**Compact servo motor for small positioning axes**

**Who and why**
- Our brand sells axis components online to small machine builders. They need a 200 W AC servo motor that fits the common 40 mm frame and knows its angle at power-on.
- Returned motors must be opened, run and diagnosed without disturbing the rotor or its position sensor.

**Performance**
- 0.21 N m continuous at 9,000 rpm, 1.4 N m peak, 10,000 rpm maximum; frequent reversing.
- Our existing drive gives a 360 V link and 6.4 A rms peak.
- Shaft load: 115 N across at the middle of the shaft end, 12 N along it.
- Horizontal axes only: no holding with the power off.

**Fits**
- Spigot 30 h7, 2.5 mm high; M3 screws on circles of 45 to 46 mm; shaft end 8 h6, 20 mm long.
- Power connector M16 x 0.75, six pins. Sensor connector M12 x 1, eight pins (IEC 61076-2-101).
- Cables arrive over the motor from the shaft end.

**Size and mass**
- At most 150 mm long with shaft, 46 mm wide and 76 mm high, cables excluded.
- At most 800 g.

**Environment**
- Shipped and used from -10 to 40 °C.
- IP65 at body and connectors, IP21 at the shaft.

**Making and cost**
- 20,000 a year.
- Making cost near 90 dollars, for a selling price near 300.
- The maker is a motor works with its own casting and machining. Its pressure dies can't take sections over 7 mm thick, and its final assembly line has no soldering.

---

**What the numbers ask for**

0.21 N m at 9,000 rpm is 198 W. The 1.4 N m peak has to come from 6.4 A, and the voltage at 10,000 rpm has to stay under 360 V. The 40 mm frame fixes the cross-section, so length is what I can spend. Returns matter as much as torque: the back must come off while the bearings and position sensor stay set.

**Torque inside a 36 mm bore**

I choose six teeth with one coil each, and four poles. At 10,000 rpm that is 333 Hz in the iron. Eight poles would double it, and the iron would run hotter in a small closed body.

The stack is 50 mm long in 0.35 mm sheets of M270-35A. Its teeth are 6 mm wide. At an assumed working flux of 1.35 T, cold, a tooth carries 6 x 50 mm² x 1.35 T = 0.405 mWb. Two coils of 80 turns in series link 0.0648 Wb. Peak torque is then 1.5 x 2 pole pairs x 0.0648 x 9.05 A = 1.76 N m. The wire is 0.25 mm. Coils of 65 turns of 0.28 mm would take the same room and give 1.43 N m cold, but magnets 90 K warmer lose about a tenth of their flux, which would leave 1.3 N m: a miss.

The voltage between phases peaks at 1.73 x 0.0648 x 2,094 rad/s = 235 V at top speed, which leaves the link ample room to drive the continuous current. With the drop in the coils, the full 6.4 A would need about 370 V there, so it falls slightly short near 10,000 rpm. The winding is the hot spot: at 1 A it makes 3 x 7.2 ohm x 1² = 22 W cold.

The rotor carries eight N48SH magnets on a 13 mm core. They lie in two rows turned 15 degrees apart against cogging. A moulded PBT spacer between the rows sets pitch and skew, so nobody needs a fixture for each magnet. A 0.2 mm glass-fibre sleeve holds them. Each 5.3 g magnet pulls 0.0053 x 0.008 x 1,047² = 46 N at top speed. Four of them put 4 x 46 / 6.28 = 29 N into 5 mm² of sleeve, or 6 MPa. The sleeve is 19.4 mm across in a 20 mm bore, which leaves 0.3 mm of air. Plain brass rings at both ends are drilled when the finished rotor is balanced.

**A thin housing that must hold the stack**

A cast housing with the flange in one piece would save a joint. But 1 degree of draft over 69 mm costs 2.4 mm on the diameter, and the wall is only 1.5 mm at the middle of each side. So the housing is a 6063-T6 extrusion, sawn and bored, with corner reliefs for the mounting screws. The flange is a separate A380 die casting.

The stack goes into the housing at 150 °C. Only four narrow lands on the sheets are oversize, by 0.06 mm, and adhesive fills the rest. The thin wall can then spring between the lands. With everything 90 K warmer, the housing outgrows the iron by 36 x 11e-6 x 90 = 0.036 mm, so 0.024 mm of grip remains. I estimate that this alone holds 3 N m, still to be tested, and a key backs it up.

**Bearings and shaft**

A 608 sits in the flange and a 626 in the rear shield, 76 mm apart between centres. The 115 N acts 14 mm ahead of the front one, which therefore takes 115 x 90 / 76 = 136 N, and the rear one 21 N. The C45 shaft sees 115 x 14 = 1,610 N mm at 8 mm diameter: 32 MPa.

I locate the rear bearing and let the front one float. The other way round, the sensor's 0.4 mm gap would move by 76 x 11e-6 x 60 = 0.05 mm over a 60 K rise. A wave spring compressed by 0.8 mm at 48 N/mm preloads the pair with 38 N, three times the axial load.

The sensor is a bought capacitive kit, absolute over one turn and without bearings of its own, since the shaft already has good ones and the cost aim is tight. It sits on a ground taper. The brief asks for no holding torque, so there is no brake.

**Taking the back off without losing the setting**

Screws through the rear cover would be the obvious closure. Instead, four M2.5 tie bolts run from notches in the flange, through channels in the housing, into blind threads in the cover. They clamp flange, housing and cover together and leave the back unbroken. The price is an O-ring under each head.

If these bolts held everything, opening the cover would free both bearings. So the shield has three M1.6 screws and a dowel of its own, and the flange has two M1.6 screws. The motor runs in that state.

At 0.4 N m each bolt pulls 0.4 / (0.2 x 0.0025) = 800 N. At -10 °C the aluminium shrinks 71.4 x 11e-6 x 30 = 0.024 mm more than the bolt. The 2.2 mm waist has a rate near 12,000 N/mm, so about 280 N is lost and nominally 520 N stays, less where friction in the thread runs high. A rubber gasket here would settle and take more, so the seam gets 0.2 mm of lacquered steel.

The cover is a gravity casting in A356. The shoulders of its pedestal are about 10 mm thick, over the pressure die's 7.

**Connectors that face forward**

Connectors on the rear face would bring the length to 134 + 14.4 = 148.4 mm, nearly all of the 150, and the cables would have to turn back round the motor's end. A hood on top, with both receptacles pointing at the shaft end, costs height instead, and suits the cable route. It is a tray and a lid in nickel-plated zinc, die cast with 2 mm walls.

With no soldering on the final line, the phases end at a keyed header on the stator's connection board, which reaches back through the shield. Each receptacle comes as a crimped harness. Its plug goes straight down a well in the cover, with its grip standing at least 5 mm above the neck's floor. The earth lead is the longest and has its own screw on bare aluminium.

**Order of work**

Stator into housing, shield, rotor from the front, spring, flange, sensor. The motor is energised here and its angle stored. Then gasket, cover, tie bolts, hood, plugs and lid. A returned motor comes apart in reverse, as far as the sensor.

**Check against the brief**

- Size: met, 134 x 41 x 68.5 mm of the 150 x 46 x 76 allowed. Mass: met, 700 g of 800.
- Frame, shaft end and connectors: met, to the given sizes. The upper two mounting screws need a key under 60 mm long, because the cover's pedestal stands behind them.
- Angle known at power-on: met, within one turn.
- Continuous torque: calculated at 3 x 0.0648 x 1.41 A = 0.27 N m before losses, or 0.25 warm; temperature to be tested.
- Peak torque: 1.76 N m calculated cold, and 1.76 x 0.9 = 1.58 N m with the magnets 90 K warmer. Both rest on an assumed flux; to be tested.
- Frequent reversing: not shown. I need the buyer's cycle to work out its rms current and the heat in the winding.
- 10,000 rpm: the sleeve's 6 MPa is far below the several hundred that glass banding bears, and the continuous current needs about 253 V of the 360, coil drop included; balance and heat to be tested.
- Shaft loads: peak torque adds 14 MPa of shear to the 32 MPa of bending, 40 MPa together. Tripled for the sharp shoulder behind the front bearing, that is 120 MPa, under the 250 or so that C45 bears in fatigue: met for the shaft. The preload is nominally three times the 12 N, but I estimate only 14 N at the worst tolerances and heat; that and bearing life are to be tested.
- IP65 body, IP21 shaft: to be tested. The shaft has only a plain 0.2 mm gap, so it must not face spray.
- -10 to 40 °C: clamping calculated cold, sealing to be tested.
- Running with the back off: met on the bench, with test leads in both sockets and an earth lead screwed to the rear shield, since the earth screw leaves with the cover. A clip could slip off, and a faulty motor may put 360 V on its housing, so the shield has a tapped earth point for an M2 x 4 screw. It is at the bottom of the rim, as the sensor covers the shield's face.
- No soldering in final assembly: met. Pressure-die limit: met for the cover by casting it the slower way, and for the flange at 2.5 + 3.5 = 6 mm. The hood base misses it: its front buttress is 6.4 mm wide at the top, but the metal is about 7.5 mm thick where it joins the bulkhead. A pocket must be cored into that spot from below before the die is made.
- Cost: not costed, so the 90 dollars isn't shown; parts and labour must be priced at 20,000 a year before release. The extruded housing, cast hood and bearingless sensor serve it.

Three other weak spots remain. The slot liners are a class F laminate, since plain PET isn't a class F material. Even so, I estimate about 155 °C in the winding when it holds 1.3 A at standstill, which is all that class F allows, so that duty is closed, and the continuous rating unproven, until the temperature is tested. The bolt heads are 5.2 mm across, which just fits the notches, and press on the flange with 800 N / 11.9 mm² = 67 MPa. At 110 °C the pull about doubles. Heads of 4.5 mm, with 6.56 mm² under them, would then press with some 250 MPa, which is beyond the yield of A380; these press with 250 x 6.56 / 11.9 = 138 MPa. A380 yields at about 160 MPa and the hot pull is an estimate, so the heads may still bed in and lose clamping force, and must be tested hot. Zinc creeps, so the hood's neck screws have spring washers.

design.py (build123d, millimetres) builds the pieces and their assembly, and ends with product, the parts list, where each made piece names the folder of its shop programs. Its other words: bodies: what moves as one, the first standing still; joins: how the copies of a body hold; joints: a tree, each at 0 in the pose drawn; flexible: thin and springy; cables: drawn only; order: each copy with the way it comes from, and how far; show: about six seconds of the product at work; stands: false if it is held, hung or bolted down; mounted: what a wall, door or bench holds; hosted: borne by the machine named in part_of; part_of: the larger machine; in_place: wound, tied or threaded where it sits; yearly: how many are made in a year; spec: the ratings, loads, sizes and flows of such a product; drives: what moves each axis. Part 1 of 2:

FILE: design.py
"""AC servo motor, 40 mm flange, 200 W: six teeth, four poles, absolute encoder, two receptacles in a hood.

Pieces on the motor's axis are built with Z toward the shaft end and Y up. The hood's pieces are built
about the middle of the neck, at the height of their seam, with X toward the shaft end and Z up.
"""

from functools import cache
from math import atan2, cos, degrees, hypot, radians, sin, tan

from build123d import *


# Body. Names that end in _AT are stations along the axis, from the flange's mounting face.
AXIS_HEIGHT = 20
BODY_W, CROWN_R = 39, 200
FLANGE_W, FLANGE_T, FLANGE_CORNER_R = 40, 4.5, 3
HOUSING_L, COVER_L = 69, 40.5
SEAM_AT, HOOD_AT = -FLANGE_T - HOUSING_L, -88.5
RELIEF_APEX, RELIEF_LEAN, RELIEF_R = 13, 5, 3.5
EDGE, LEAD_IN = 0.2, 0.3
DRAFT, CORE_DRAFT = 1, 3
SLIP, BOND = 0.02, 0.03  # off the diameter of a spigot; thickness of a glue line
GATE_FLAT = 0.5  # a flat on a moulded rim, which keeps the gate's stub inside the diameter
COVER_GASKET_T, COVER_GASKET_BORE = 0.2, 35.2  # in the seam, round the outside of all bolts and screws

# Mounting face of the 40 frame: spigot 30 h7, holes for M3 on circles of 45 to 46, shaft end 8 h6
SPIGOT_D, SPIGOT_H = 30, 2.5
MOUNT_HOLE_D, MOUNT_CIRCLES = 3.4, (45, 46)
SHAFT_END_D, SHAFT_END_L = 8, 20
SHAFT_GAP_D = 8.4  # plain running gap, IP21

# Tie bolts: a quarter turn apart, from notches in the flange through the housing into the cover
TIE_X, TIE_Y = 10.2, 16.9
TIE_PLACES = [(-TIE_X, TIE_Y), (-TIE_Y, -TIE_X), (TIE_X, -TIE_Y), (TIE_Y, TIE_X)]
TIE_D, TIE_HEAD_D, TIE_HEAD_H = 2.5, 5.2, 2  # a wide head, as the hot flange would yield under one of 4.5
TIE_L, TIE_THREAD_L, TIE_KEY, TIE_KEY_DEPTH = 76, 8, 2, 1.2
TIE_WAIST_D, TIE_SHOULDER_L = 2.2, 2  # the waist stretches as the warm housing grows
TIE_HOLE_D, TIE_CHANNEL_D, TIE_SLIT, TIE_TAP_DEPTH = 2.7, 2.8, 1.8, 6
TIE_CORD, TIE_GLAND_D, TIE_GLAND_DEPTH = 0.6, 3.45, 0.8  # O-ring under each head
NOTCH_W, NOTCH_DEPTH, NOTCH_MOUTH_R = 5.4, 2.3, 1.5
PITCH = {1.6: 0.35, 2: 0.4, 2.5: 0.45, 3: 0.5}  # ISO coarse threads
TAP_RUN_OUT = 1.2  # drilled beyond the thread

# Shield and flange have screws of their own in the housing's free corners, so that the motor stays whole and set without its cover
EAR_X, EAR_Y, EAR_W, EAR_T = 10, 16.7, 3.2, 2.5
EAR_R, EAR_ANGLE = hypot(EAR_X, EAR_Y), degrees(atan2(EAR_Y, EAR_X))
*SHIELD_SCREW_PLACES, DOWEL_PLACE = (EAR_X, EAR_Y), (-EAR_Y, EAR_X), (-EAR_X, -EAR_Y), (EAR_Y, -EAR_X)
FLANGE_SCREW_PLACES = SHIELD_SCREW_PLACES[::2]
END_SCREW, END_SCREW_HOLE, END_TAP_DEPTH = 1.6, 1.8, 4.5
DOWEL_D, DOWEL_L, DOWEL_HOLE = 1.5, 6, 1.55  # it clocks the shield on the housing within 0.1 degree
EAR_POCKET_W, EAR_POCKET_DEPTH = 3.5, 4.4

# Bearings as bore, outside, width: a floating 608 in front, a located 626 behind
FRONT_BEARING, FRONT_BEARING_AT = (8, 22, 7), -7.5
REAR_BEARING, REAR_BEARING_AT = (6, 19, 6), -83
JOURNAL_OVER = 0.005  # k5: only the inner rings are tight, and take 7 of the 15 microns of C3 clearance
FRONT_SEAT_OVER, REAR_SEAT_OVER = 0.01, 0.025  # H6, in which the ring floats, and F6, in which it is bonded
SPRING_GAP, SPRING_FREE_H = 1.5, 2.3  # 38 N of preload, three times the permitted axial load
SPRING_BORE, SPRING_D, SPRING_T = 16.7, 21.5, 0.3
BORE_RING_GROOVE, BORE_RING_T = (20, 1.1), 1  # DIN 472 19 x 1: diameter and width
SHAFT_RING_GROOVE, SHAFT_RING_T = (5.7, 0.8), 0.7  # DIN 471 6 x 0.7

# Inside of flange and housing
FLANGE_PILOT_D = 35
FLANGE_POCKET_RADII, FLANGE_POCKET_AT = (13, 15.7), -3.5
HOUSING_LEAD_IN_L = 0.5

# Stator
STATOR_D, STATOR_BORE, TEETH = 36, 20, 6
SHEET_T, SHEETS = 0.35, 143  # the count is nominal: a stack is built to its length, within 0.2, varnish included
LAND_OVER, LAND_W, STATOR_BOND = 0.06, 2, 0.08  # four lands are so much larger than the housing's bore; the glue line between them
STATOR_KEY_W, STATOR_KEY_H, STATOR_KEY_ANGLE = 1.5, 0.3, degrees(atan2(TIE_X, TIE_Y))  # it runs in the slit of one tie bolt channel
STACK_L = SHEET_T * SHEETS
STACK_FRONT_AT = -14.5
STACK_REAR_AT = STACK_FRONT_AT - STACK_L
STACK_MID_AT = STACK_FRONT_AT - STACK_L / 2
TOOTH_W, SHOE_BACK, SLOT_FLOOR, SLOT_MOUTH, SLOT_CORNER_R = 6, 10.3, 14.2, 3, 0.4
TOOTH_ANGLES, SLOT_ANGLE = range(0, 360, 360 // TEETH), 180 / TEETH
PEG_D, PEG_HOLE_D, PEG_L, PEG_CIRCLE_R = 1.3, 1.55, 2, 16.3
LINER_T, LINER_BEND_R, LINER_LIP = 0.2, 0.25, 5.2
LINER_OVERHANG, LINER_STOP, LINER_NIB = 2.1, 2.25, (1, 1.6)  # from the stack's end; the way from wire to iron is 2.3
LINER_L = STACK_L + 2 * LINER_OVERHANG
INSULATOR_D, INSULATOR_T, INSULATOR_H, SADDLE_R = 34.4, 2, 6.2, 0.5
GUARD_T, OUTER_GUARD, OUTER_GUARD_R, COIL_BUILD = 0.8, (2, 5), 15.6, 2.7
COIL_SECTION = [(10.9, 2.3), (11.6, COIL_BUILD), (12.7, COIL_BUILD), (14, 0.4)]  # along the tooth, and thickness
PIN_D, PIN_HOLE_D, PIN_L, PIN_DEPTH, PIN_CIRCLE_R, PIN_SPREAD = 0.8, 0.72, 4.5, 3, 15.3, 22  # pins and pads keep 2 from earthed metal
PIN_POST_D, WRAP_H, WIRE_D = 2.3, 0.8, 0.25  # a coil's ends are wrapped round the pins, between posts and board
PIN_ANGLES = [tooth * 360 / TEETH + side * PIN_SPREAD for tooth in range(TEETH) for side in (-1, 1)]
BOARD_D, BOARD_BORE, BOARD_T, BOARD_NOTCH_W, BOARD_NOTCH_FLOOR = 33.4, 10, 1, 5.4, 15
BOARD_AT = STACK_REAR_AT - INSULATOR_H - BOARD_T

# Rotor
COLLAR_D, NECK_D, CORE_D = 11, 8, 13
POLES, MAGNET_D, MAGNET_L, MAGNET_W, MAGNET_EDGE, MAGNET_ARC, MAGNET_SKEW = 4, 19, 25, 10.2, 1.2, 88, 15
SPACER_T, SPACER_FINGER_L, SPACER_PLAY = 1, 2.8, 0.1
CORE_L = 2 * MAGNET_L + SPACER_T
CORE_FRONT_AT, CORE_REAR_AT = STACK_MID_AT + CORE_L / 2, STACK_MID_AT - CORE_L / 2
RING_BORE, RING_L = 12, 2.5  # the rear ring turns 3.2 ahead of the board
SLEEVE_T = 0.2
TAPER_AT, TAPER_L, TAPER_D, TAPER = -85, 4.5, 5.6, 1 / 10  # ground to a ring gauge, within 0.1 along the axis
TAPER_DRAW, TAPER_GRIP = 0.5, 0.01  # free between the shaft's end and the floor of the encoder's hub; how tight the hub is once drawn home
SHAFT_REAR_AT = TAPER_AT - TAPER_L
SHAFT_TAP, SHAFT_TAP_DEPTH = 2.5, 5

# Rear shield, from the seam
SHIELD_SPIGOT_D, SHIELD_SPIGOT_L, SHIELD_FACE = 34.85, 5, -1
SHIELD_TAB_BORE, SHIELD_TAB_W, SHIELD_TAB_L = 31.2, 4, 2.3
SHIELD_HUB_D, SHIELD_L, SHIELD_BORE = 23.4, 11.5, 16
SHIELD_SEAT_FLOOR = REAR_BEARING_AT - SEAM_AT
SHIELD_NOTCH_W, SHIELD_NOTCH_FLOOR = 12.6, 10.95
SHIELD_EARTH_SCREW, SHIELD_EARTH_TAP_DEPTH = 2, 4  # for a screwed earth lead while the cover is off
SHIELD_EARTH = Pos(0, -SHIELD_SPIGOT_D / 2, (SHIELD_FACE - SHIELD_SPIGOT_L) / 2) * Rot(X=90)  # at the bottom of the rim

# Encoder, from the shield's rear face
ENCODER_AT = SEAM_AT - SHIELD_L
ENCODER_D, ENCODER_H, ENCODER_BOARD_T, ENCODER_FLOOR, ENCODER_ROOM_D = 31.5, 6, 1.2, 2, 23
ENCODER_SCREW, ENCODER_SCREW_R, ENCODER_TAP_DEPTH, ENCODER_BOSS_D = 2, 13.5, 6, 5.4
ENCODER_HUB_L = 7

# Two keyed plugs go straight down from the open hood, ahead of and behind the neck's middle; their grips stay above its floor
PLUG_OFFSET, PLUG_L, PLUG_T, PLUG_KEY, PLUG_GRIP = 6.3, 22, 3.2, 0.8, 0.04
SOCKET_DEPTH, SOCKET_WALL, SOCKET_LEAD_IN = 3.4, 0.8, 0.4
PHASE_PLUG_W, PHASE_PLUG_Y, ENCODER_PLUG_W, ENCODER_PLUG_Y = 9.6, 12.8, 6.4, 11.6  # width, and height of the tip over the axis
PHASE_PITCH, ENCODER_PITCH, LEAD_D = 3.5, 1.25, 1.2
PHASE_WAYS = {"U": PHASE_PITCH, "V": 0, "W": -PHASE_PITCH}
HEADER_FLOOR, HEADER_PIN_Y, HEADER_RELIEF = 11.35, 12.3, 1.2
HEADER_REACH = BOARD_AT - (HOOD_AT + PLUG_OFFSET)

# Rear cover: the corners of its stepped pedestal, as half width and height over the axis
PEDESTAL_H = 25
PEDESTAL = [(16.7, 12.6), (15.6, 19.3), (15, 19.8), (14, 24.6), (13.5, PEDESTAL_H)]
COVER_NOTCH = [(18.7, 12.5), (15.3, 12.7)]
COVER_SIDE = 12  # half the width of a crowned side
SLOPE_L, SLOPE_H = 10.2, 5
PLINTH_H, PLINTH_CORNER_R, PLINTH_FOOT_R = 0.8, 2, 0.6
COVER_BACK_T, COVER_ROOM_D, COVER_ROOM_DRAFT, COVER_SEAT_D, COVER_SEAT_L = 3, 33, 1, 35, 11.8
WELL_L, WELL_W, WELL_DRAFT = 5.8, 11.4, 2  # a well guides each plug to its socket

# Hood
HOOD_SEAM_HEIGHT = 58  # the seam of the flanks runs on round the tail and the barrels
HOOD_REAR, HOOD_KNEE, HOOD_FRONT = -17.7, 17, 31.4
HOOD_BARREL = (20.5, 10.5, 10, 9.5)  # half width, height over the seam, depth under it, corner radius
HOOD_TAIL = (16, 6.2, 5.6, 4.2)
HOOD_TAIL_R, HOOD_KNEE_R, HOOD_NOSE_R = 3.8, 20, 0.4
HOOD_SCREW, HOOD_SCREWS = 3, [(-12.5, 7.4), (22, 10.5)]  # along the hood, and height of the face round the head
HOOD_PAD_W, HOOD_SINK_D, HOOD_HEAD_D = 8.2, 7, 6.72
CORD, GLAND_DEPTH, HOOD_GLAND_D, HOOD_GLAND_DEPTH = 1, 0.78, 5, 2.4  # an O-ring of 1 mm cord under each head
HOOD_NECK_W, FOOT_L, FOOT_H = 25, 7.5, 0.9
FOOT_INSIDE, NECK_PAD_W, NECK_GASKET_RING = 23, 18, (18.8, 22)  # the gasket lies between feet and pad
NECK_GASKET_W, NECK_GASKET_T, NECK_GAP = 24.2, 1, 0.75
NECK_SEAT = AXIS_HEIGHT + PEDESTAL_H + PLINTH_H - HOOD_SEAM_HEIGHT
HOOD_WALL, HOOD_LIP, HOOD_BROW, HOOD_BROW_PLAY, BULKHEAD_T = 2, 1, 1.3, 0.2, 5.4
HOOD_GASKET_T, HOOD_GASKET_SQUEEZE, HOOD_GASKET_ARCH = 1.2, 0.3, (26.6, 27.8)
POST_D, POST_DROP, POST_TAP_DEPTH = 6, 4.4, 6.6
NECK_FLOOR_T, NECK_SCREW, NECK_SCREW_HOLE, NECK_SCREW_PITCH, NECK_TAP_DEPTH = 2.6, 2.5, 2.7, 16, 6
NECK_WINDOW, NECK_PEG_D, NECK_PEG_HOLE, NECK_PEG_L, NECK_PEG_Y = (17.8, WELL_W), 2.4, 2.5, 1.5, 7.4
NECK_SCREW_PLACES = [(x * NECK_SCREW_PITCH / 2, y * NECK_SCREW_PITCH / 2) for x in (-1, 1) for y in (-1, 1)]
NECK_PEG_PLACES, PLINTH_TAPS = [(0, NECK_PEG_Y), (0, -NECK_PEG_Y)], [*NECK_SCREW_PLACES, (0, 0)]

# Receptacles, from the hood's front face: M16 x 0.75 for power, M12 x 1 (IEC 61076-2-101) for the encoder.
# Their noses pass the coupling nuts, whose bores are 15.19 and 10.92 at least (ISO 965, 6H).
POWER_Y, POWER_THREAD, POWER_L, POWER_NOSE = -10.5, (16, 0.75), 6.4, (15.1, 1.8)
SIGNAL_Y, SIGNAL_THREAD, SIGNAL_L, SIGNAL_RIM = 10.5, (12, 1), 14.4, (10.8, 2.8)
POWER_SEAT_D, SIGNAL_SEAT_D, SHANK_PITCH, SHANK_L = 13, 10, 0.75, 8  # the shanks' threads in the bulkhead
SHANK_RELIEF, SHANK_GLAND_OVER, SHANK_GLAND_L = 1, 0.5, 1.6  # the O-ring's neck and bore, under and over that thread
SHOULDER_OVER, SHOULDER_L, MOUTH_FLOOR = 3, 1, 1.5
RECEPTACLE_SEATS = [(POWER_Y, POWER_SEAT_D), (SIGNAL_Y, SIGNAL_SEAT_D)]
POWER_INSERT_D, SIGNAL_INSERT_D, CONTACT_TAIL = 10, 7.4, 12
POWER_MOUTH_D, SIGNAL_MOUTH_D = 13.4, 9.4
POWER_PIN, SIGNAL_PIN = (1, 5.5), (0.8, 12)  # diameter and reach
POWER_CONTACTS = [(3.2, 30 + 60 * k) for k in range(6)]  # radius and angle
SIGNAL_CONTACTS = [(0, 0)] + [(2.7, 115 + 360 * k / 7) for k in range(7)]
LUG_T, LUG_L, LUG_BARREL_D, LUG_BARREL_L = 0.5, 4.2, 2, 5  # earth lug with an upright barrel
WASHER = (2.7, 6, 0.5)  # wave washer DIN 137 M2.5, drawn pressed flat
NECK_WASHER = (2.7, 4.8, 0.45)  # disc spring washer, drawn pressed flat

UP = (Align.CENTER, Align.CENTER, Align.MIN)
DOWN = (Align.CENTER, Align.CENTER, Align.MAX)
FLIP = Rot(X=180)


def polar(radius, angle):
    return radius * cos(radians(angle)), radius * sin(radians(angle))


def lean(height, angle):
    return height * tan(radians(angle))


def turned(outline):
    """A solid of revolution about Z through (diameter, z) points."""
    with BuildPart() as solid:
        with BuildSketch(Plane.XZ):
            Polygon(*[(d / 2, z) for d, z in outline], align=None)
        revolve(axis=Axis.Z)
    return solid.part


def tube(bore, outside, z0, z1):
    return turned([(bore, z0), (outside, z0), (outside, z1), (bore, z1)])


def drill_point(d):
    return d / 2 / tan(radians(59))


def drilled(d, depth):
    """A blind hole with the drill's point, from z = 0 downward."""
    return turned([(0, 0), (d, 0), (d, -depth), (0, -depth - drill_point(d))])


def tapped(d, depth):
    """A blind tapped hole, from z = 0 downward."""
    core, floor = d - PITCH[d], depth + TAP_RUN_OUT
    return turned([(0, 0), (d, 0), (d, -depth), (core, -depth), (core, -floor), (0, -floor - drill_point(core))])


def crown(width, along):
    """Half the width of a crowned square, so far from the middle of a side."""
    return width / 2 - CROWN_R + (CROWN_R**2 - along**2) ** 0.5


def crowned_square(width):
    with BuildSketch() as square:
        Rectangle(width + 2, width + 2)
        for angle in range(0, 360, 90):
            with Locations(Rot(Z=angle) * Pos(CROWN_R - width / 2, 0)):
                Circle(CROWN_R, mode=Mode.INTERSECT)
    return square.sketch


# ---------------------------------------------------------------- frame


def housing_outline():
    """Crowned sides, and four reliefs for the mounting screws."""
    reach = BODY_W / 4
    near, far = RELIEF_APEX - lean(reach, RELIEF_LEAN), RELIEF_APEX + reach
    with BuildSketch() as relief:
        Polygon((RELIEF_APEX, RELIEF_APEX), (far, near), (far, far), (near, far), align=None)
        fillet(relief.vertices().sort_by_distance((0, 0, 0))[0], RELIEF_R)
    with BuildSketch() as outline:
        add(crowned_square(BODY_W))
        with PolarLocations(0, 4):
            add(relief.sketch, mode=Mode.SUBTRACT)
    return outline.sketch


def housing_section(bore):
    """The extrusion, with four open channels for the tie bolts."""
    with BuildSketch() as section:
        add(housing_outline())
        Circle(bore / 2, mode=Mode.SUBTRACT)
        for place in TIE_PLACES:
            SlotCenterPoint(Vector(place) * 0.8, place, TIE_SLIT, mode=Mode.SUBTRACT)
        with Locations(TIE_PLACES):
            Circle(TIE_CHANNEL_D / 2, mode=Mode.SUBTRACT)
    return section.sketch


def housing_bore():
    """From the rear: a lead-in, one seat for shield and stator up to the shoulder, the flange's seat."""
    shoulder = STACK_FRONT_AT - SEAM_AT
    return [(STATOR_D + 2 * LEAD_IN, 0), (STATOR_D, HOUSING_LEAD_IN_L), (STATOR_D, shoulder), (FLANGE_PILOT_D, shoulder),
            (FLANGE_PILOT_D, HOUSING_L - LEAD_IN), (FLANGE_PILOT_D + 2 * LEAD_IN, HOUSING_L)]


def make_housing():
    with BuildPart() as housing:
        extrude(housing_section(FLANGE_PILOT_D - 1), HOUSING_L)
        add(turned([(0, 0), *housing_bore(), (0, HOUSING_L)]), mode=Mode.SUBTRACT)
        with Locations([(*place, HOUSING_L) for place in FLANGE_SCREW_PLACES]):
            add(tapped(END_SCREW, END_TAP_DEPTH), mode=Mode.SUBTRACT)
        with Locations(SHIELD_SCREW_PLACES), Locations(FLIP):
            add(tapped(END_SCREW, END_TAP_DEPTH), mode=Mode.SUBTRACT)
        with Locations(DOWEL_PLACE), Locations(FLIP):
            add(drilled(DOWEL_D, DOWEL_L - EAR_T), mode=Mode.SUBTRACT)
    return housing.part


def flange_outline(notched=False):
    with BuildSketch() as outline:
        add(crowned_square(FLANGE_W))
        fillet(outline.vertices(), FLANGE_CORNER_R)
        if notched:
            with PolarLocations(0, 4), Locations((-TIE_X, TIE_Y + NOTCH_W / 2)):
                SlotCenterToCenter(NOTCH_W, NOTCH_W, rotation=90, mode=Mode.SUBTRACT)
            mouths = [v for v in outline.vertices(Select.LAST) if max(abs(v.X), abs(v.Y)) > TIE_Y + 1]
            fillet(mouths, NOTCH_MOUTH_R)
    return outline.sketch


def flange_seat():
    """From the rear: the seat of bearing and wave spring, then the running gap round the shaft."""
    seat, floor = FRONT_BEARING[1] + FRONT_SEAT_OVER, FRONT_BEARING_AT + FRONT_BEARING[2] + SPRING_GAP
    return [(seat + 2 * LEAD_IN, FRONT_BEARING_AT), (seat, FRONT_BEARING_AT + LEAD_IN), (seat, floor),
            (SHAFT_GAP_D, floor), (SHAFT_GAP_D, SPIGOT_H)]


def make_front_flange():
    """The plate with its mounting slots and tie bolt notches; it is the front bearing shield too."""
    pilot, (inner, outer) = FLANGE_PILOT_D - SLIP, FLANGE_POCKET_RADII
    taper = lean(FLANGE_POCKET_AT - FRONT_BEARING_AT, 2 * CORE_DRAFT)
    with BuildPart() as flange:
        extrude(Plane.XY.offset(-NOTCH_DEPTH) * flange_outline(), NOTCH_DEPTH - FLANGE_T, taper=DRAFT)
        extrude(Plane.XY.offset(-NOTCH_DEPTH) * flange_outline(notched=True), NOTCH_DEPTH, taper=DRAFT)
        levels = flange.edges().group_by(Axis.Z)
        fillet(levels[0] + levels[-1], EDGE)
        with BuildSketch():
            with PolarLocations(sum(MOUNT_CIRCLES) / 4, 4, start_angle=45):
                SlotCenterToCenter((MOUNT_CIRCLES[1] - MOUNT_CIRCLES[0]) / 2, MOUNT_HOLE_D)
        extrude(amount=-FLANGE_T, mode=Mode.SUBTRACT)
        back = flange.faces().sort_by(Axis.Z)[0]
        chamfer([edge for hole in back.inner_wires() for edge in hole.edges()], LEAD_IN)
        # centring spigot in front, pilot for the housing behind
        add(turned([(0, 0), (SPIGOT_D, 0), (SPIGOT_D, SPIGOT_H - LEAD_IN), (SPIGOT_D - 2 * LEAD_IN, SPIGOT_H), (0, SPIGOT_H)]))
        add(turned([(0, -FLANGE_T), (pilot, -FLANGE_T), (pilot, FRONT_BEARING_AT + LEAD_IN),
                    (pilot - 2 * LEAD_IN, FRONT_BEARING_AT), (0, FRONT_BEARING_AT)]))
        # cored ring between hub and pilot
        add(turned([(2 * inner, FRONT_BEARING_AT), (2 * outer, FRONT_BEARING_AT),
                    (2 * (outer - taper), FLANGE_POCKET_AT), (2 * (inner + taper), FLANGE_POCKET_AT)]), mode=Mode.SUBTRACT)
        fillet(flange.edges(Select.LAST).filter_by(GeomType.CIRCLE).group_by(Axis.Z)[-1], 0.8)
        add(turned([(0, FRONT_BEARING_AT), *flange_seat(), (0, SPIGOT_H)]), mode=Mode.SUBTRACT)
        with Locations(TIE_PLACES):
            Hole(TIE_HOLE_D / 2)
            Hole(TIE_GLAND_D / 2, NOTCH_DEPTH + TIE_GLAND_DEPTH)
        with Locations(FLANGE_SCREW_PLACES):
            CounterBoreHole(END_SCREW_HOLE / 2, TIE_GLAND_D / 2, FLANGE_T - EAR_T)
    return flange.part


def shield_hub_outline():
    """The bearing hub with an ear for each encoder screw."""
    with BuildSketch() as outline:
        Circle(SHIELD_HUB_D / 2)
        SlotCenterToCenter(2 * ENCODER_SCREW_R, ENCODER_BOSS_D)
        fillet([v for v in outline.vertices() if abs(v.X) < SHIELD_HUB_D / 2], 1)
    return outline.sketch


def shield_seat():
    """From the front: the bearing's seat and shoulder, then the bore that centres the encoder."""
    seat = REAR_BEARING[1] + REAR_SEAT_OVER
    return [(seat + 2 * LEAD_IN, SHIELD_FACE), (seat, SHIELD_FACE - LEAD_IN), (seat, SHIELD_SEAT_FLOOR),
            (SHIELD_BORE, SHIELD_SEAT_FLOOR), (SHIELD_BORE, -SHIELD_L)]


def ear_outlines(width):
    with BuildSketch() as ears:
        with PolarLocations(EAR_R - EAR_W / 2, 4, start_angle=EAR_ANGLE):
            SlotCenterToCenter(EAR_W, width)
    return ears.sketch


def shield_pilot(stock=0):
    """From the tabs' ends to the face of the ears."""
    pilot, end = STATOR_D - SLIP + 2 * stock, SHIELD_TAB_L + stock
    return [(pilot - 2 * LEAD_IN, end), (pilot, end - LEAD_IN), (pilot, 0)]


def shield_tabs(stock=0):
    """A tab behind each tooth, clear of the live pins: together they are the pilot, and the stator's rearward stop."""
    pilot = shield_pilot(stock)
    end = pilot[0][1]
    with BuildPart() as tabs:
        add(turned([(SHIELD_TAB_BORE, SHIELD_FACE), (SHIELD_TAB_BORE + 2 * lean(end - SHIELD_FACE, CORE_DRAFT), end), *pilot,
                    (SHIELD_SPIGOT_D, 0), (SHIELD_SPIGOT_D, SHIELD_FACE)]))
        with BuildSketch(Plane.XY.offset(SHIELD_FACE)), PolarLocations(SHIELD_SPIGOT_D / 2, TEETH):
            Rectangle(2 * SHIELD_TAB_W, SHIELD_TAB_W)
        extrude(amount=2 * SHIELD_TAB_L, taper=CORE_DRAFT, mode=Mode.INTERSECT)
    return tabs.part


def shield_notch():
    """The phase header passes through here, and rests on the floor when its plug is pushed in."""
    with BuildPart() as notch:
        with BuildSketch(Plane.XY.offset(SHIELD_TAB_L + 1)), Locations((0, SHIELD_NOTCH_FLOOR)):
            RectangleRounded(SHIELD_NOTCH_W, SHIELD_NOTCH_W, 0.8, align=(Align.CENTER, Align.MIN))
        extrude(amount=-SHIELD_TAB_L - SHIELD_L - 2, taper=DRAFT)
    return notch.part


def make_rear_shield():
    """Its ears are screwed and dowelled to the housing; it carries the located bearing and the encoder, and centres the cover."""
    spigot_end = SHIELD_SPIGOT_D - 2 * lean(SHIELD_SPIGOT_L + SHIELD_FACE, DRAFT)
    with BuildPart() as shield:
        extrude(ear_outlines(EAR_W), -EAR_T)
        add(turned([(0, 0), (SHIELD_SPIGOT_D, 0), (SHIELD_SPIGOT_D + 2 * SHIELD_FACE, SHIELD_FACE), (0, SHIELD_FACE)]), mode=Mode.SUBTRACT)
        add(turned([(0, SHIELD_FACE), (SHIELD_SPIGOT_D, SHIELD_FACE), (spigot_end, 0.6 - SHIELD_SPIGOT_L),
                    (spigot_end - 2 * LEAD_IN, -SHIELD_SPIGOT_L), (0, -SHIELD_SPIGOT_L)]))
        add(shield_tabs())
        extrude(Plane.XY.offset(-SHIELD_SPIGOT_L).rotated((180, 0, 0)) * shield_hub_outline(), SHIELD_L - SHIELD_SPIGOT_L, taper=2)
        add(turned([(0, SHIELD_FACE), *shield_seat(), (0, -SHIELD_L)]), mode=Mode.SUBTRACT)
        with Locations((0, 0, SHIELD_SEAT_FLOOR + REAR_BEARING[2])):
            Cylinder(BORE_RING_GROOVE[0] / 2, BORE_RING_GROOVE[1], align=UP, mode=Mode.SUBTRACT)
        add(shield_notch(), mode=Mode.SUBTRACT)
        with Locations(SHIELD_SCREW_PLACES):
            Hole(END_SCREW_HOLE / 2)
        with Locations(DOWEL_PLACE):
            Hole(DOWEL_HOLE / 2)
        with Locations(SHIELD_EARTH):
            add(tapped(SHIELD_EARTH_SCREW, SHIELD_EARTH_TAP_DEPTH), mode=Mode.SUBTRACT)
        with Locations(Pos(Z=-SHIELD_L) * FLIP), PolarLocations(ENCODER_SCREW_R, 2):
            add(tapped(ENCODER_SCREW, ENCODER_TAP_DEPTH), mode=Mode.SUBTRACT)
    return shield.part


def make_cover_gasket():
    """The tie bolts clamp it between housing and cover; the shield's spigot and ears locate it."""
    with BuildPart() as gasket:
        with BuildSketch() as outline:
            add(housing_outline())
            fillet(outline.vertices().sort_by_distance((0, 0, 0))[-8:], 0.8)
            Circle(COVER_GASKET_BORE / 2, mode=Mode.SUBTRACT)
            add(ear_outlines(EAR_POCKET_W), mode=Mode.SUBTRACT)
            with Locations(TIE_PLACES):
                Circle(TIE_HOLE_D / 2, mode=Mode.SUBTRACT)
        extrude(amount=COVER_GASKET_T)
    return gasket.part


def cover_section():
    edge = crown(BODY_W, COVER_SIDE)
    with BuildSketch() as section:
        with BuildLine():
            ThreePointArc((-COVER_SIDE, -edge), (0, -BODY_W / 2), (COVER_SIDE, -edge))
            for side in (1, -1):
                Polyline((side * COVER_SIDE, -edge), *[(side * y, -x) for x, y in COVER_NOTCH],
                         *[(side * x, -y) for x, y in reversed(COVER_NOTCH)], (side * edge, -COVER_SIDE))
                ThreePointArc((side * edge, -COVER_SIDE), (side * BODY_W / 2, 0), (side * edge, COVER_SIDE))
                Polyline((side * edge, COVER_SIDE), *[(side * x, y) for x, y in (COVER_NOTCH[0], *PEDESTAL)])
            Line((-PEDESTAL[-1][0], PEDESTAL_H), PEDESTAL[-1])
        make_face()
    return section.sketch


def cover_room(beyond=0):
    """The encoder's room, which draws out through the mouth."""
    depth = COVER_L - COVER_BACK_T
    room = turned([(0, beyond), *[(COVER_ROOM_D + 2 * lean(z, COVER_ROOM_DRAFT), z) for z in (beyond, -depth)], (0, -depth)])
    return room.fillet(1.5, room.edges().filter_by(GeomType.CIRCLE).sort_by(Axis.Z)[:1])


PLINTH_TOP = Plane((0, PEDESTAL_H + PLINTH_H, HOOD_AT - SEAM_AT), x_dir=(0, 0, 1), z_dir=(0, 1, 0))


def cover_form():
    """The outside: a block with a stepped, sloping pedestal and a plinth for the neck."""
    with BuildPart() as form:
        extrude(Plane.XY.offset(-COVER_GASKET_T) * cover_section(), COVER_L - COVER_GASKET_T, dir=(0, 0, -1))
        with BuildSketch(Plane.YZ):
            Polygon((PEDESTAL_H - SLOPE_H, -COVER_L), (PEDESTAL_H, -COVER_L), (PEDESTAL_H, SLOPE_L - COVER_L), align=None)
        extrude(amount=BODY_W / 2, both=True, mode=Mode.SUBTRACT)
        chamfer([edge for edge in form.faces().sort_by(Axis.Z)[0].edges() if edge.center().Y < PEDESTAL[1][1]], EDGE)
        fillet([edge for edge in form.faces().sort_by(Axis.Z)[-1].edges() if edge.center().Y > RELIEF_APEX], EDGE)
        with BuildSketch(PLINTH_TOP):
            RectangleRounded(HOOD_NECK_W, HOOD_NECK_W, PLINTH_CORNER_R)
        extrude(amount=-PLINTH_H)
        deck = form.faces().filter_by(Axis.Y).sort_by(Axis.Y)[-2]
        fillet(deck.inner_wires()[0].edges(), PLINTH_FOOT_R)
    return form.part


def cover_wells():
    with BuildPart() as wells:
        with BuildSketch(PLINTH_TOP.offset(1)), GridLocations(2 * PLUG_OFFSET, 0, 2, 1):
            RectangleRounded(WELL_L, WELL_W, 1.2)
        extrude(amount=-PEDESTAL_H / 2, taper=WELL_DRAFT)
    return wells.part


def make_rear_cover():
    """A closed cup. The bridge between its two wells parts the phases from the encoder's lines, and takes the earth screw."""
    face = -COVER_GASKET_T
    with BuildPart() as cover:
        add(cover_form())
        add([cover_room(), cover_wells()], mode=Mode.SUBTRACT)
        # seat on the shield's spigot, and pockets for its ears, which clock the cover
        add(turned([(0, face), (COVER_SEAT_D + 2 * lean(LEAD_IN, 30), face), (COVER_SEAT_D, face - LEAD_IN),
                    (COVER_SEAT_D, -COVER_SEAT_L), (0, -COVER_SEAT_L)]), mode=Mode.SUBTRACT)
        extrude(ear_outlines(EAR_POCKET_W), -EAR_POCKET_DEPTH, mode=Mode.SUBTRACT)
        with Locations([(*place, face) for place in TIE_PLACES]):
            add(tapped(TIE_D, TIE_TAP_DEPTH), mode=Mode.SUBTRACT)
        with Locations(PLINTH_TOP), Locations(PLINTH_TAPS):
            add(tapped(NECK_SCREW, NECK_TAP_DEPTH), mode=Mode.SUBTRACT)
        with Locations(PLINTH_TOP), Locations(NECK_PEG_PLACES):
            add(drilled(NECK_PEG_HOLE, NECK_PEG_L + LEAD_IN), mode=Mode.SUBTRACT)
    return cover.part


def cap_screw(d, length, head_d, head_h, key, key_depth):
    tip = 0.6 * PITCH[d]
    with BuildPart() as screw:
        add(turned([(0, -length), (d - 2 * tip, -length), (d, tip - length), (d, 0), (head_d, 0),
                    (head_d, head_h - EDGE), (head_d - 2 * EDGE, head_h), (0, head_h)]))
        with BuildSketch(Plane.XY.offset(head_h)):
            RegularPolygon(key / 2, 6, major_radius=False)
        extrude(amount=-key_depth, mode=Mode.SUBTRACT)
    return screw.part


def make_tie_bolt():
    thread_end = TIE_THREAD_L - TIE_L
    with BuildPart() as bolt:
        add(cap_screw(TIE_D, TIE_L, TIE_HEAD_D, TIE_HEAD_H, TIE_KEY, TIE_KEY_DEPTH))
        add(turned([(TIE_D, -TIE_SHOULDER_L), (TIE_WAIST_D, -TIE_SHOULDER_L - LEAD_IN), (TIE_WAIST_D, thread_end + LEAD_IN),
                    (TIE_D, thread_end)]), mode=Mode.SUBTRACT)
    return bolt.part


# ---------------------------------------------------------------- stator


def slot_wall(inset=0, lip=LINER_LIP):
    """Corners of a slot that lies along X: behind one shoe, along the tooth, across the floor, and back."""
    flank, shoe = TOOTH_W / 2 + inset, SHOE_BACK + inset
    root = (SLOT_FLOOR - inset - flank * sin(radians(SLOT_ANGLE))) / cos(radians(SLOT_ANGLE))
    half = [Vector(p).rotate(Axis.Z, -SLOT_ANGLE) for p in ((shoe, lip), (shoe, flank), (root, flank))]
    return [(p.X, p.Y) for p in half] + [(p.X, -p.Y) for p in reversed(half)]


def slot_corners():
    """A whole slot with its mouth, which runs out into the bore."""
    wall = slot_wall(lip=lean(SHOE_BACK, SLOT_ANGLE) - SLOT_MOUTH / 2 / cos(radians(SLOT_ANGLE)))
    inside = STATOR_BORE / 2 - 1
    return [(inside, -SLOT_MOUTH / 2), *wall, (inside, SLOT_MOUTH / 2)]


def slotted_disc(outside, bore):
    with BuildSketch() as slot:
        Polygon(*slot_corners(), align=None)
        fillet([v for v in slot.vertices() if abs(v.Y) > SLOT_MOUTH / 2 + EDGE], SLOT_CORNER_R)
    with BuildSketch() as disc:
        Circle(outside / 2)
        Circle(bore / 2, mode=Mode.SUBTRACT)
        with PolarLocations(0, TEETH, start_angle=SLOT_ANGLE):
            add(slot.sketch, mode=Mode.SUBTRACT)
    return disc.sketch


def make_lamination():
    """The housing is shrunk on four lands only, as a full shrink fit would yield it at its channels. Its wall springs between them,
    at 140 MPa, and holds 9 N m cold and 3 at 110 C; the lands earth the stack, and the glue between them carries the heat."""
    with BuildPart() as sheet:
        with BuildSketch():
            with PolarLocations(STATOR_D / 2, 4, start_angle=45):
                Rectangle(LAND_W, LAND_W)
            Circle((STATOR_D + LAND_OVER) / 2, mode=Mode.INTERSECT)
            add(slotted_disc(STATOR_D - 2 * STATOR_BOND, STATOR_BORE))
            with PolarLocations(STATOR_D / 2, 1, start_angle=STATOR_KEY_ANGLE):
                Rectangle(2 * STATOR_KEY_H, STATOR_KEY_W)
            with PolarLocations(PEG_CIRCLE_R, 2):
                Circle(PEG_HOLE_D / 2, mode=Mode.SUBTRACT)
        extrude(amount=SHEET_T)
    return sheet.part


def make_end_insulator():
    rise, top = INSULATOR_H - INSULATOR_T, Plane.XY.offset(INSULATOR_T)
    guard_r, (post_r, post_half) = (STATOR_BORE / 2 + COIL_SECTION[0][0]) / 2, polar(PIN_CIRCLE_R, SLOT_ANGLE - PIN_SPREAD)
    with BuildPart() as insulator:
        extrude(slotted_disc(INSULATOR_D, STATOR_BORE), INSULATOR_T)
        with Locations((0, INSULATOR_D / 2)):
            Box(INSULATOR_D, 2 * GATE_FLAT, INSULATOR_T, align=UP, mode=Mode.SUBTRACT)
        # a round-edged saddle under a coil's end turns, and a guard on each side of them
        with BuildSketch(*[Rot(Z=angle) * Plane.YZ.offset(guard_r).location for angle in TOOTH_ANGLES]):
            with Locations((0, INSULATOR_T / 2 + SADDLE_R)):
                RectangleRounded(TOOTH_W, INSULATOR_T, SADDLE_R)
        extrude(amount=OUTER_GUARD_R - guard_r)
        with BuildSketch(top):
            with PolarLocations(guard_r, TEETH):
                RectangleRounded(GUARD_T, TOOTH_W - EDGE, 0.3)
            with PolarLocations(OUTER_GUARD_R, TEETH):
                RectangleRounded(*OUTER_GUARD, 0.3)
        extrude(amount=rise, taper=0.6)
        # behind each slot a post for two pins, whose nib stands over the liner's end
        with BuildSketch(top):
            with PolarLocations(post_r, TEETH, start_angle=SLOT_ANGLE):
                SlotCenterToCenter(2 * post_half, PIN_POST_D, rotation=90)
            with PolarLocations(SLOT_FLOOR, TEETH, start_angle=SLOT_ANGLE):
                Rectangle(*LINER_NIB)
        extrude(amount=rise - WRAP_H, taper=0.6)
        with PolarLocations(SLOT_FLOOR - LINER_NIB[0] / 2, TEETH, start_angle=SLOT_ANGLE):
            Box(LINER_NIB[0], 2 * post_half + PIN_POST_D, LINER_STOP, align=UP, mode=Mode.SUBTRACT)
        with Locations([(*polar(PIN_CIRCLE_R, angle), INSULATOR_H) for angle in PIN_ANGLES]):
            Hole(PIN_HOLE_D / 2, PIN_DEPTH)
        with PolarLocations(PEG_CIRCLE_R, 2):
            add(turned([(0, 0), (PEG_D, 0), (PEG_D, LEAD_IN - PEG_L), (PEG_D - 2 * EDGE, -PEG_L), (0, -PEG_L)]))
    return insulator.part


def make_slot_liner():
    outer, inner = slot_wall(), slot_wall(LINER_T)
    with BuildPart() as liner:
        with BuildSketch() as section:
            Polygon(*outer, *reversed(inner), align=None)
            for wall, radius in ((outer, LINER_BEND_R + LINER_T), (inner, LINER_BEND_R)):
                fillet([section.vertices().sort_by_distance((*corner, 0))[0] for corner in wall[1:-1]], radius)
        extrude(amount=LINER_L / 2, both=True)
    return liner.part


def make_coil():
    """80 turns of 0.25 wire round the tooth that lies along X, as one solid"""
    across, along = TOOTH_W + 2 * LINER_T, STACK_L + 2 * (INSULATOR_T + SADDLE_R)
    with BuildPart() as coil:
        for x, build in COIL_SECTION:
            with BuildSketch(Plane.YZ.offset(x)):
                RectangleRounded(across + 2 * build, along + 2 * build, build + 0.8)
        loft(ruled=True)
        with BuildSketch(Plane.YZ):
            RectangleRounded(across, along, SADDLE_R)
        extrude(amount=STATOR_D / 2, mode=Mode.SUBTRACT)
        for side in (1, -1):
            wrap = Vector(*polar(PIN_CIRCLE_R, side * PIN_SPREAD), WRAP_H / 2 - INSULATOR_H - STACK_L / 2)
            tail = Vector(SHOE_BACK + 1.9, side * across / 2, 0.7 - COIL_BUILD - along / 2) - wrap
            with Locations(Plane(wrap, z_dir=tail)):
                Cylinder(WIRE_D / 2, tail.length, align=UP)
            with Locations(wrap):
                Cylinder(PIN_D / 2 + WIRE_D, 2 * WIRE_D)
                Cylinder((PIN_D + BOND) / 2, WRAP_H, mode=Mode.SUBTRACT)
    return coil.part


def pin(d, length):
    tip = d / 10
    return turned([(0, 0), (d - 2 * tip, 0), (d, tip), (d, length - tip), (d - 2 * tip, length), (0, length)])


def make_terminal_pin():
    return pin(PIN_D, PIN_L)


BOARD_PIN_HOLE = PIN_D + 0.2


def make_connection_board():
    """A ring with a notch for each of the shield's tabs. All its tracks lie on inner layers."""
    with BuildPart() as board:
        with BuildSketch():
            Circle(BOARD_D / 2)
            Circle(BOARD_BORE / 2, mode=Mode.SUBTRACT)
            with PolarLocations(BOARD_NOTCH_FLOOR + BOARD_NOTCH_W / 2, TEETH):
                RectangleRounded(BOARD_NOTCH_W, BOARD_NOTCH_W, 1, mode=Mode.SUBTRACT)
            with Locations(*[polar(PIN_CIRCLE_R, angle) for angle in PIN_ANGLES], *[(x, HEADER_PIN_Y) for x in PHASE_WAYS.values()]):
                Circle(BOARD_PIN_HOLE / 2, mode=Mode.SUBTRACT)
        extrude(amount=BOARD_T)
    return board.part


# ---------------------------------------------------------------- plugs

UPRIGHT = Rot(X=-90)  # a plug is built along Z from its tip, and stands along Y


def plug_section(width, grip=0):
    """Two cut corners are its key."""
    with BuildSketch() as section:
        Rectangle(width + grip, PLUG_T + grip)
        chamfer(section.vertices().group_by(Axis.Y)[-1], PLUG_KEY)
    return section.sketch


def plug_body(width):
    with BuildPart() as body:
        extrude(plug_section(width, PLUG_GRIP), PLUG_L)
        chamfer(body.edges().group_by(Axis.Z)[0], LEAD_IN)
        with Locations((0, 0, PLUG_L)):
            Box(width + 1, PLUG_T + 1, 1, align=DOWN)  # ledge to pull it by
    return body.part


def socket_room(width):
    with BuildPart() as room:
        extrude(plug_section(width), SOCKET_DEPTH)
        loft([Pos(Z=SOCKET_DEPTH - SOCKET_LEAD_IN) * plug_section(width), Pos(Z=SOCKET_DEPTH) * plug_section(width, 2 * SOCKET_LEAD_IN)])
    return room.part


def make_header_pin():
    """It runs back from the board, and up into the socket."""
    with BuildPart() as bent:
        with Locations((0, 0, BOARD_T)):
            Cylinder(PIN_D / 2, BOARD_T + HEADER_REACH, align=DOWN)
        with Locations(Pos(Z=-HEADER_REACH) * UPRIGHT):
            Box(PIN_D + 0.1, PIN_D + 0.1, PIN_D + 0.1)  # the bend
            add(pin(PIN_D, SOCKET_DEPTH))
    return bent.part


def make_phase_header():
    """It stands on the board, over the tips of two terminal pins, and reaches through the shield."""
    width, height = PHASE_PLUG_W + 2 * SOCKET_WALL, PHASE_PLUG_Y + SOCKET_DEPTH - HEADER_FLOOR
    from_floor = (Align.CENTER, Align.MIN, Align.MAX)
    with BuildPart() as header:
        with Locations((0, HEADER_FLOOR)):
            Box(width, height, HEADER_REACH + PLUG_T / 2 + SOCKET_WALL, align=from_floor)
        with Locations((0, HEADER_PIN_Y + HEADER_RELIEF)):
            Box(width, height, HEADER_RELIEF, align=from_floor, mode=Mode.SUBTRACT)
        with Locations(Pos(0, PHASE_PLUG_Y, -HEADER_REACH) * UPRIGHT):
            add(socket_room(PHASE_PLUG_W), mode=Mode.SUBTRACT)
        with Locations([(x, HEADER_PIN_Y) for x in PHASE_WAYS.values()]):
            add(make_header_pin(), mode=Mode.SUBTRACT)
    return header.part


def make_phase_contact():
    """A crimp socket, drawn as a plain sleeve"""
    return tube(PIN_D, LEAD_D + 0.2, 0, PLUG_L)


def make_phase_plug():
    with BuildPart() as plug:
        add(plug_body(PHASE_PLUG_W))
        with GridLocations(PHASE_PITCH, 0, len(PHASE_WAYS), 1):
            Hole(LEAD_D / 2 + 0.1)
    return plug.part


def make_encoder_plug():
    """Its contacts aren't drawn"""
    return plug_body(ENCODER_PLUG_W)


# ---------------------------------------------------------------- rotor


def shaft_front(stock=0):
    """From the shaft end to the core: journal, collar and the front ring's seat; stock lies on the ground diameters."""
    end, journal, seat = SHAFT_END_D - JOURNAL_OVER + stock, FRONT_BEARING[0] + JOURNAL_OVER + stock, RING_BORE - 2 * BOND
    return [(end - 1, SHAFT_END_L), (end, SHAFT_END_L - 0.5), (end, 0.5), (journal, 0), (journal, FRONT_BEARING_AT),
            (COLLAR_D - 2 * EDGE, FRONT_BEARING_AT), (COLLAR_D, FRONT_BEARING_AT - EDGE), (COLLAR_D, CORE_FRONT_AT + RING_L + 0.8),
            (seat, CORE_FRONT_AT + RING_L), (seat, CORE_FRONT_AT)]


def shaft_rear(stock=0):
    """From the encoder's taper: journal, neck, the rear ring's seat, and the core that carries the magnets."""
    journal, seat = REAR_BEARING[0] + JOURNAL_OVER + stock, RING_BORE - 2 * BOND
    shoulder, ring = REAR_BEARING_AT + REAR_BEARING[2], CORE_REAR_AT - RING_L
    return [(TAPER_D - TAPER * TAPER_L + stock, SHAFT_REAR_AT), (TAPER_D + stock, TAPER_AT), (journal, TAPER_AT + 0.4),
            (journal, shoulder), (NECK_D, shoulder), (NECK_D, ring), (seat - 2 * LEAD_IN, ring), (seat, ring + LEAD_IN),
            (seat, CORE_REAR_AT), (CORE_D + stock, CORE_REAR_AT), (CORE_D + stock, CORE_FRONT_AT)]


def make_shaft():
    groove_d, groove_w = SHAFT_RING_GROOVE
    with BuildPart() as shaft:
        add(turned([(0, SHAFT_REAR_AT), *shaft_rear(), *reversed(shaft_front()), (0, SHAFT_END_L)]))
        add(tube(groove_d, NECK_D, REAR_BEARING_AT - groove_w, REAR_BEARING_AT), mode=Mode.SUBTRACT)
        with Locations(Pos(Z=SHAFT_REAR_AT) * FLIP):
            add(tapped(SHAFT_TAP, SHAFT_TAP_DEPTH), mode=Mode.SUBTRACT)
    return shaft.part


def make_balance_ring():
    """Plain stock for balancing, which is done on the finished rotor."""
    with BuildPart() as ring:
        Cylinder(MAGNET_D / 2, RING_L, align=UP)
        Hole(RING_BORE / 2)
        chamfer(ring.faces().sort_by(Axis.Z)[0].inner_wires()[0].edges(), LEAD_IN)
    return ring.part


def make_magnet_spacer():
    """A ring between the two rows. Four fingers on each face set the magnets' pitch and the rows' skew, within half a degree."""
    outside = (MAGNET_D - SPACER_PLAY) / 2
    with BuildSketch() as fingers:
        Circle(outside)
        Rectangle(MAGNET_D, MAGNET_W + SPACER_PLAY, mode=Mode.SUBTRACT)
        Rectangle(MAGNET_W + SPACER_PLAY, MAGNET_D, mode=Mode.SUBTRACT)
        fillet(fingers.vertices(), LEAD_IN)
    with BuildPart() as spacer:
        Cylinder(MAGNET_D / 2, SPACER_T)
        Hole((CORE_D + SPACER_PLAY) / 2)
        with Locations((0, MAGNET_D / 2)):
            Box(MAGNET_D, 2 * GATE_FLAT, SPACER_T, mode=Mode.SUBTRACT)
        for row in (1, -1):
            extrude(Pos(Z=row * SPACER_T / 2) * Rot(Z=row * MAGNET_SKEW / 2) * fingers.sketch, row * SPACER_FINGER_L)
    return spacer.part


def make_magnet():
    """A loaf whose edges are two fifths as thick as its middle, against cogging."""
    seat, half = CORE_D / 2 + BOND, MAGNET_ARC / 2
    with BuildPart() as magnet:
        with BuildSketch():
            with BuildLine():
                back = ThreePointArc(polar(seat + MAGNET_EDGE, -half), (MAGNET_D / 2, 0), polar(seat + MAGNET_EDGE, half))
                face = ThreePointArc(polar(seat, half), (seat, 0), polar(seat, -half))
                Line(back @ 1, face @ 0)
                Line(face @ 1, back @ 0)
            make_face()
            Rectangle(2 * MAGNET_D, MAGNET_W, mode=Mode.INTERSECT)
        extrude(amount=MAGNET_L / 2 - BOND, both=True)
    return magnet.part


def make_magnet_sleeve():
    half = CORE_L / 2 + RING_L / 2
    return tube(MAGNET_D, MAGNET_D + 2 * SLEEVE_T, -half, half)


def ball_track(sizes):
    """Pitch diameter and ball diameter."""
    bore, outside, _ = sizes
    return (bore + outside) / 2, (outside - bore) / 4


def make_bearing_inner(sizes):
    (bore, _, width), (pitch, ball) = sizes, ball_track(sizes)
    with BuildPart() as ring:
        add(tube(bore, pitch - 0.7 * ball, 0, width))
        chamfer(ring.edges().filter_by(GeomType.CIRCLE).group_by(SortBy.RADIUS)[0], LEAD_IN)
        with Locations((0, 0, width / 2)):
            Torus(pitch / 2, ball / 2 + SLIP, mode=Mode.SUBTRACT)
    return ring.part


def make_bearing_outer(sizes):
    """The outer ring, in one solid with its seven balls and two sunk shields"""
    (_, outside, width), (pitch, ball) = sizes, ball_track(sizes)
    with BuildPart() as ring:
        add(tube(pitch + 0.7 * ball, outside, 0, width))
        chamfer(ring.edges().filter_by(GeomType.CIRCLE).group_by(SortBy.RADIUS)[-1], LEAD_IN)
        with Locations((0, 0, EDGE), (0, 0, width - EDGE - 0.4)):
            add(tube(pitch - 0.55 * ball, pitch + ball, 0, 0.4))
        with Locations((0, 0, width / 2)), PolarLocations(pitch / 2, 7, start_angle=90):
            Sphere(ball / 2)
    return ring.part


def make_wave_spring():
    """Three waves at their free height, drawn into the flange and the bearing that they press apart."""
    inner, outer, half, steps = SPRING_BORE / 2, SPRING_D / 2, SPRING_T / 2, 24
    swing = (SPRING_FREE_H - SPRING_T) / 2
    rims = [Edge.make_spline([Vector(*polar(r, 360 * k / steps), z + swing * cos(radians(3 * 360 * k / steps))) for k in range(steps)],
                             periodic=True, parameters=list(range(steps + 1)))
            for r, z in ((inner, -half), (outer, -half), (outer, half), (inner, half))]
    with BuildPart() as spring:
        add(Solid(Shell([Face.make_surface_from_curves(rims[k - 1], rims[k]) for k in range(4)])).fix())
    return spring.part


def retaining_ring(outside, bore, shift, thickness, lug_r, lug_d, gap):
    """A tapered ring, open toward -Y, with a lug for the pliers at each end; shift moves its outside and its bore along Y."""
    lugs = [(side * (gap + lug_d) / 2, -lug_r) for side in (1, -1)]
    with BuildPart() as ring:
        with BuildSketch():
            with Locations((0, shift[0])):
                Circle(outside / 2)
            with Locations((0, shift[1])):
                Circle(bore / 2, mode=Mode.SUBTRACT)
            with Locations(lugs):
                Circle(lug_d / 2)
                Circle(lug_d / 4, mode=Mode.SUBTRACT)
            Rectangle(gap + 0.2, outside, align=(Align.CENTER, Align.MAX), mode=Mode.SUBTRACT)
        extrude(amount=thickness)
    return ring.part


def make_bore_ring():
    return retaining_ring(BORE_RING_GROOVE[0], 16.6, (0, -0.5), BORE_RING_T, 6.8, 3.6, 3)


def make_shaft_ring():
    return retaining_ring(7.8, SHAFT_RING_GROOVE[0], (0.25, 0), SHAFT_RING_T, 3.9, 2.3, 0.5)


def make_o_ring(bore, cord=CORD):
    with BuildPart() as ring:
        Torus((bore + cord) / 2, cord / 2)
    return ring.part

# ---------------------------------------------------------------- encoder


def make_encoder_carrier():
    pilot = SHIELD_BORE - 2 * SLIP
    with BuildPart() as carrier:
        add(turned([(13, 1), (pilot - 2 * LEAD_IN, 1), (pilot, 1 - LEAD_IN), (pilot, 0), (ENCODER_D, 0), (ENCODER_D, -ENCODER_H),
                    (ENCODER_ROOM_D, -ENCODER_H), (ENCODER_ROOM_D, -ENCODER_FLOOR), (13, -ENCODER_FLOOR)]))
        with PolarLocations(ENCODER_SCREW_R, 2):
            Hole(1.2)
    return carrier.part


def make_encoder_electrodes():
    return tube(10, ENCODER_ROOM_D - 0.1, -ENCODER_FLOOR - ENCODER_BOARD_T, -ENCODER_FLOOR)


def make_encoder_board():
    """The receiving electrodes face the rotor; converter, memory, line driver and a keyed socket stand behind."""
    back, plug_z = -ENCODER_H - ENCODER_BOARD_T, HOOD_AT - PLUG_OFFSET - ENCODER_AT
    with BuildPart() as board:
        add(tube(10, ENCODER_D, back, -ENCODER_H))
        with PolarLocations(ENCODER_SCREW_R, 2):
            Hole(1.2)
        for x, y, size in ((0, -10, (7, 7, 1)), (-8.5, -7, (4, 5, 1.5)), (8.5, -7, (4, 5, 1.5)), (-9, 7, (3, 3, 1)), (9, 7, (2.5, 3.2, 1))):
            with Locations((x, y, back)):
                Box(*size, align=DOWN)
        with Locations(Pos(0, ENCODER_PLUG_Y, plug_z) * UPRIGHT):
            with Locations((0, 0, SOCKET_DEPTH)):
                Box(ENCODER_PLUG_W + 2 * SOCKET_WALL, 2 * (back - plug_z), SOCKET_DEPTH + 2, align=DOWN)
            add(socket_room(ENCODER_PLUG_W), mode=Mode.SUBTRACT)
    return board.part


def make_encoder_rotor():
    """A disc of sixteen lobes on a hub, which the centre screw draws home on the shaft's 1:10 taper."""
    disc_z, socket, mouth = -ENCODER_FLOOR - ENCODER_BOARD_T - 0.4, TAPER_L + TAPER_DRAW, TAPER_D - TAPER_GRIP
    with BuildPart() as rotor:
        add(tube(0, 9, -ENCODER_HUB_L, -0.5))
        with BuildSketch(Plane.XY.offset(disc_z)):
            Circle(ENCODER_ROOM_D / 2 - 0.7)
            with PolarLocations(ENCODER_ROOM_D / 2, 16):
                Circle(1.4, mode=Mode.SUBTRACT)
        extrude(amount=-2)
        add(turned([(0, 0), (mouth, 0), (mouth - TAPER * socket, -socket), (0, -socket)]), mode=Mode.SUBTRACT)
        Hole(1.35)
    return rotor.part


# ---------------------------------------------------------------- hood

HOOD_FACE = Plane.YZ.offset(HOOD_FRONT).location


def hood_section(x, sizes, inset=0):
    half, over, under, radius = (size - inset for size in sizes)
    with BuildSketch(Plane.YZ.offset(x)) as section:
        with Locations((0, (over - under) / 2)):
            RectangleRounded(2 * half, over + under, radius)
    return section.sketch


@cache
def hood_form(inset=0):
    """The closed wedge, or the room so far inside it."""
    with BuildPart() as form:
        loft([hood_section(HOOD_REAR + inset, HOOD_TAIL, inset), hood_section(HOOD_KNEE, HOOD_BARREL, inset),
              hood_section(HOOD_FRONT, HOOD_BARREL, inset)], ruled=True)
        fillet(form.edges().filter_by_position(Axis.X, HOOD_KNEE - 0.1, HOOD_KNEE + 0.1), HOOD_KNEE_R - inset)
        fillet(form.faces().sort_by(Axis.X)[0].edges(), HOOD_TAIL_R - inset)
        if not inset:
            fillet(form.faces().sort_by(Axis.X)[-1].edges(), HOOD_NOSE_R)
    return form.part


def hood_plan(inset, front):
    """The hood's outline at the seam, so far inside."""
    side = [(HOOD_REAR + inset, HOOD_TAIL[0] - inset), (HOOD_KNEE, HOOD_BARREL[0] - inset), (front, HOOD_BARREL[0] - inset)]
    with BuildSketch() as plan:
        Polygon(*[(x, -y) for x, y in side], *reversed(side), align=None)
        fillet(plan.vertices().group_by(Axis.X)[0], HOOD_TAIL_R - inset)
    return plan.sketch


def hood_post(height):
    return turned([(0, 0), (POST_D, 0), (POST_D + 2 * lean(height, DRAFT), -height), (0, -height)])


def hood_room():
    """The inside of the base: the tray up to the bulkhead, and the neck down to its floor, less a buttress under each post."""
    inside = HOOD_NECK_W - 2 * HOOD_WALL
    with BuildPart() as room:
        add(hood_form(HOOD_WALL))
        split(bisect_by=Plane.YZ.offset(HOOD_FRONT - BULKHEAD_T).rotated((0, 2, 0)), keep=Keep.BOTTOM)
        with BuildSketch(Plane.XY.offset(NECK_SEAT + NECK_FLOOR_T)):
            RectangleRounded(inside, inside, 2)
        extrude(amount=-NECK_SEAT - NECK_FLOOR_T, taper=-CORE_DRAFT)
        with BuildSketch(Plane.XY.offset(-HOOD_GASKET_T)):
            with Locations([(x + way * POST_D / 2, 0) for (x, _), way in zip(HOOD_SCREWS, (-1, 1))]):
                SlotCenterToCenter(POST_D, POST_D + 0.4)
        extrude(amount=NECK_SEAT, taper=-1.5, mode=Mode.SUBTRACT)
    return room.part
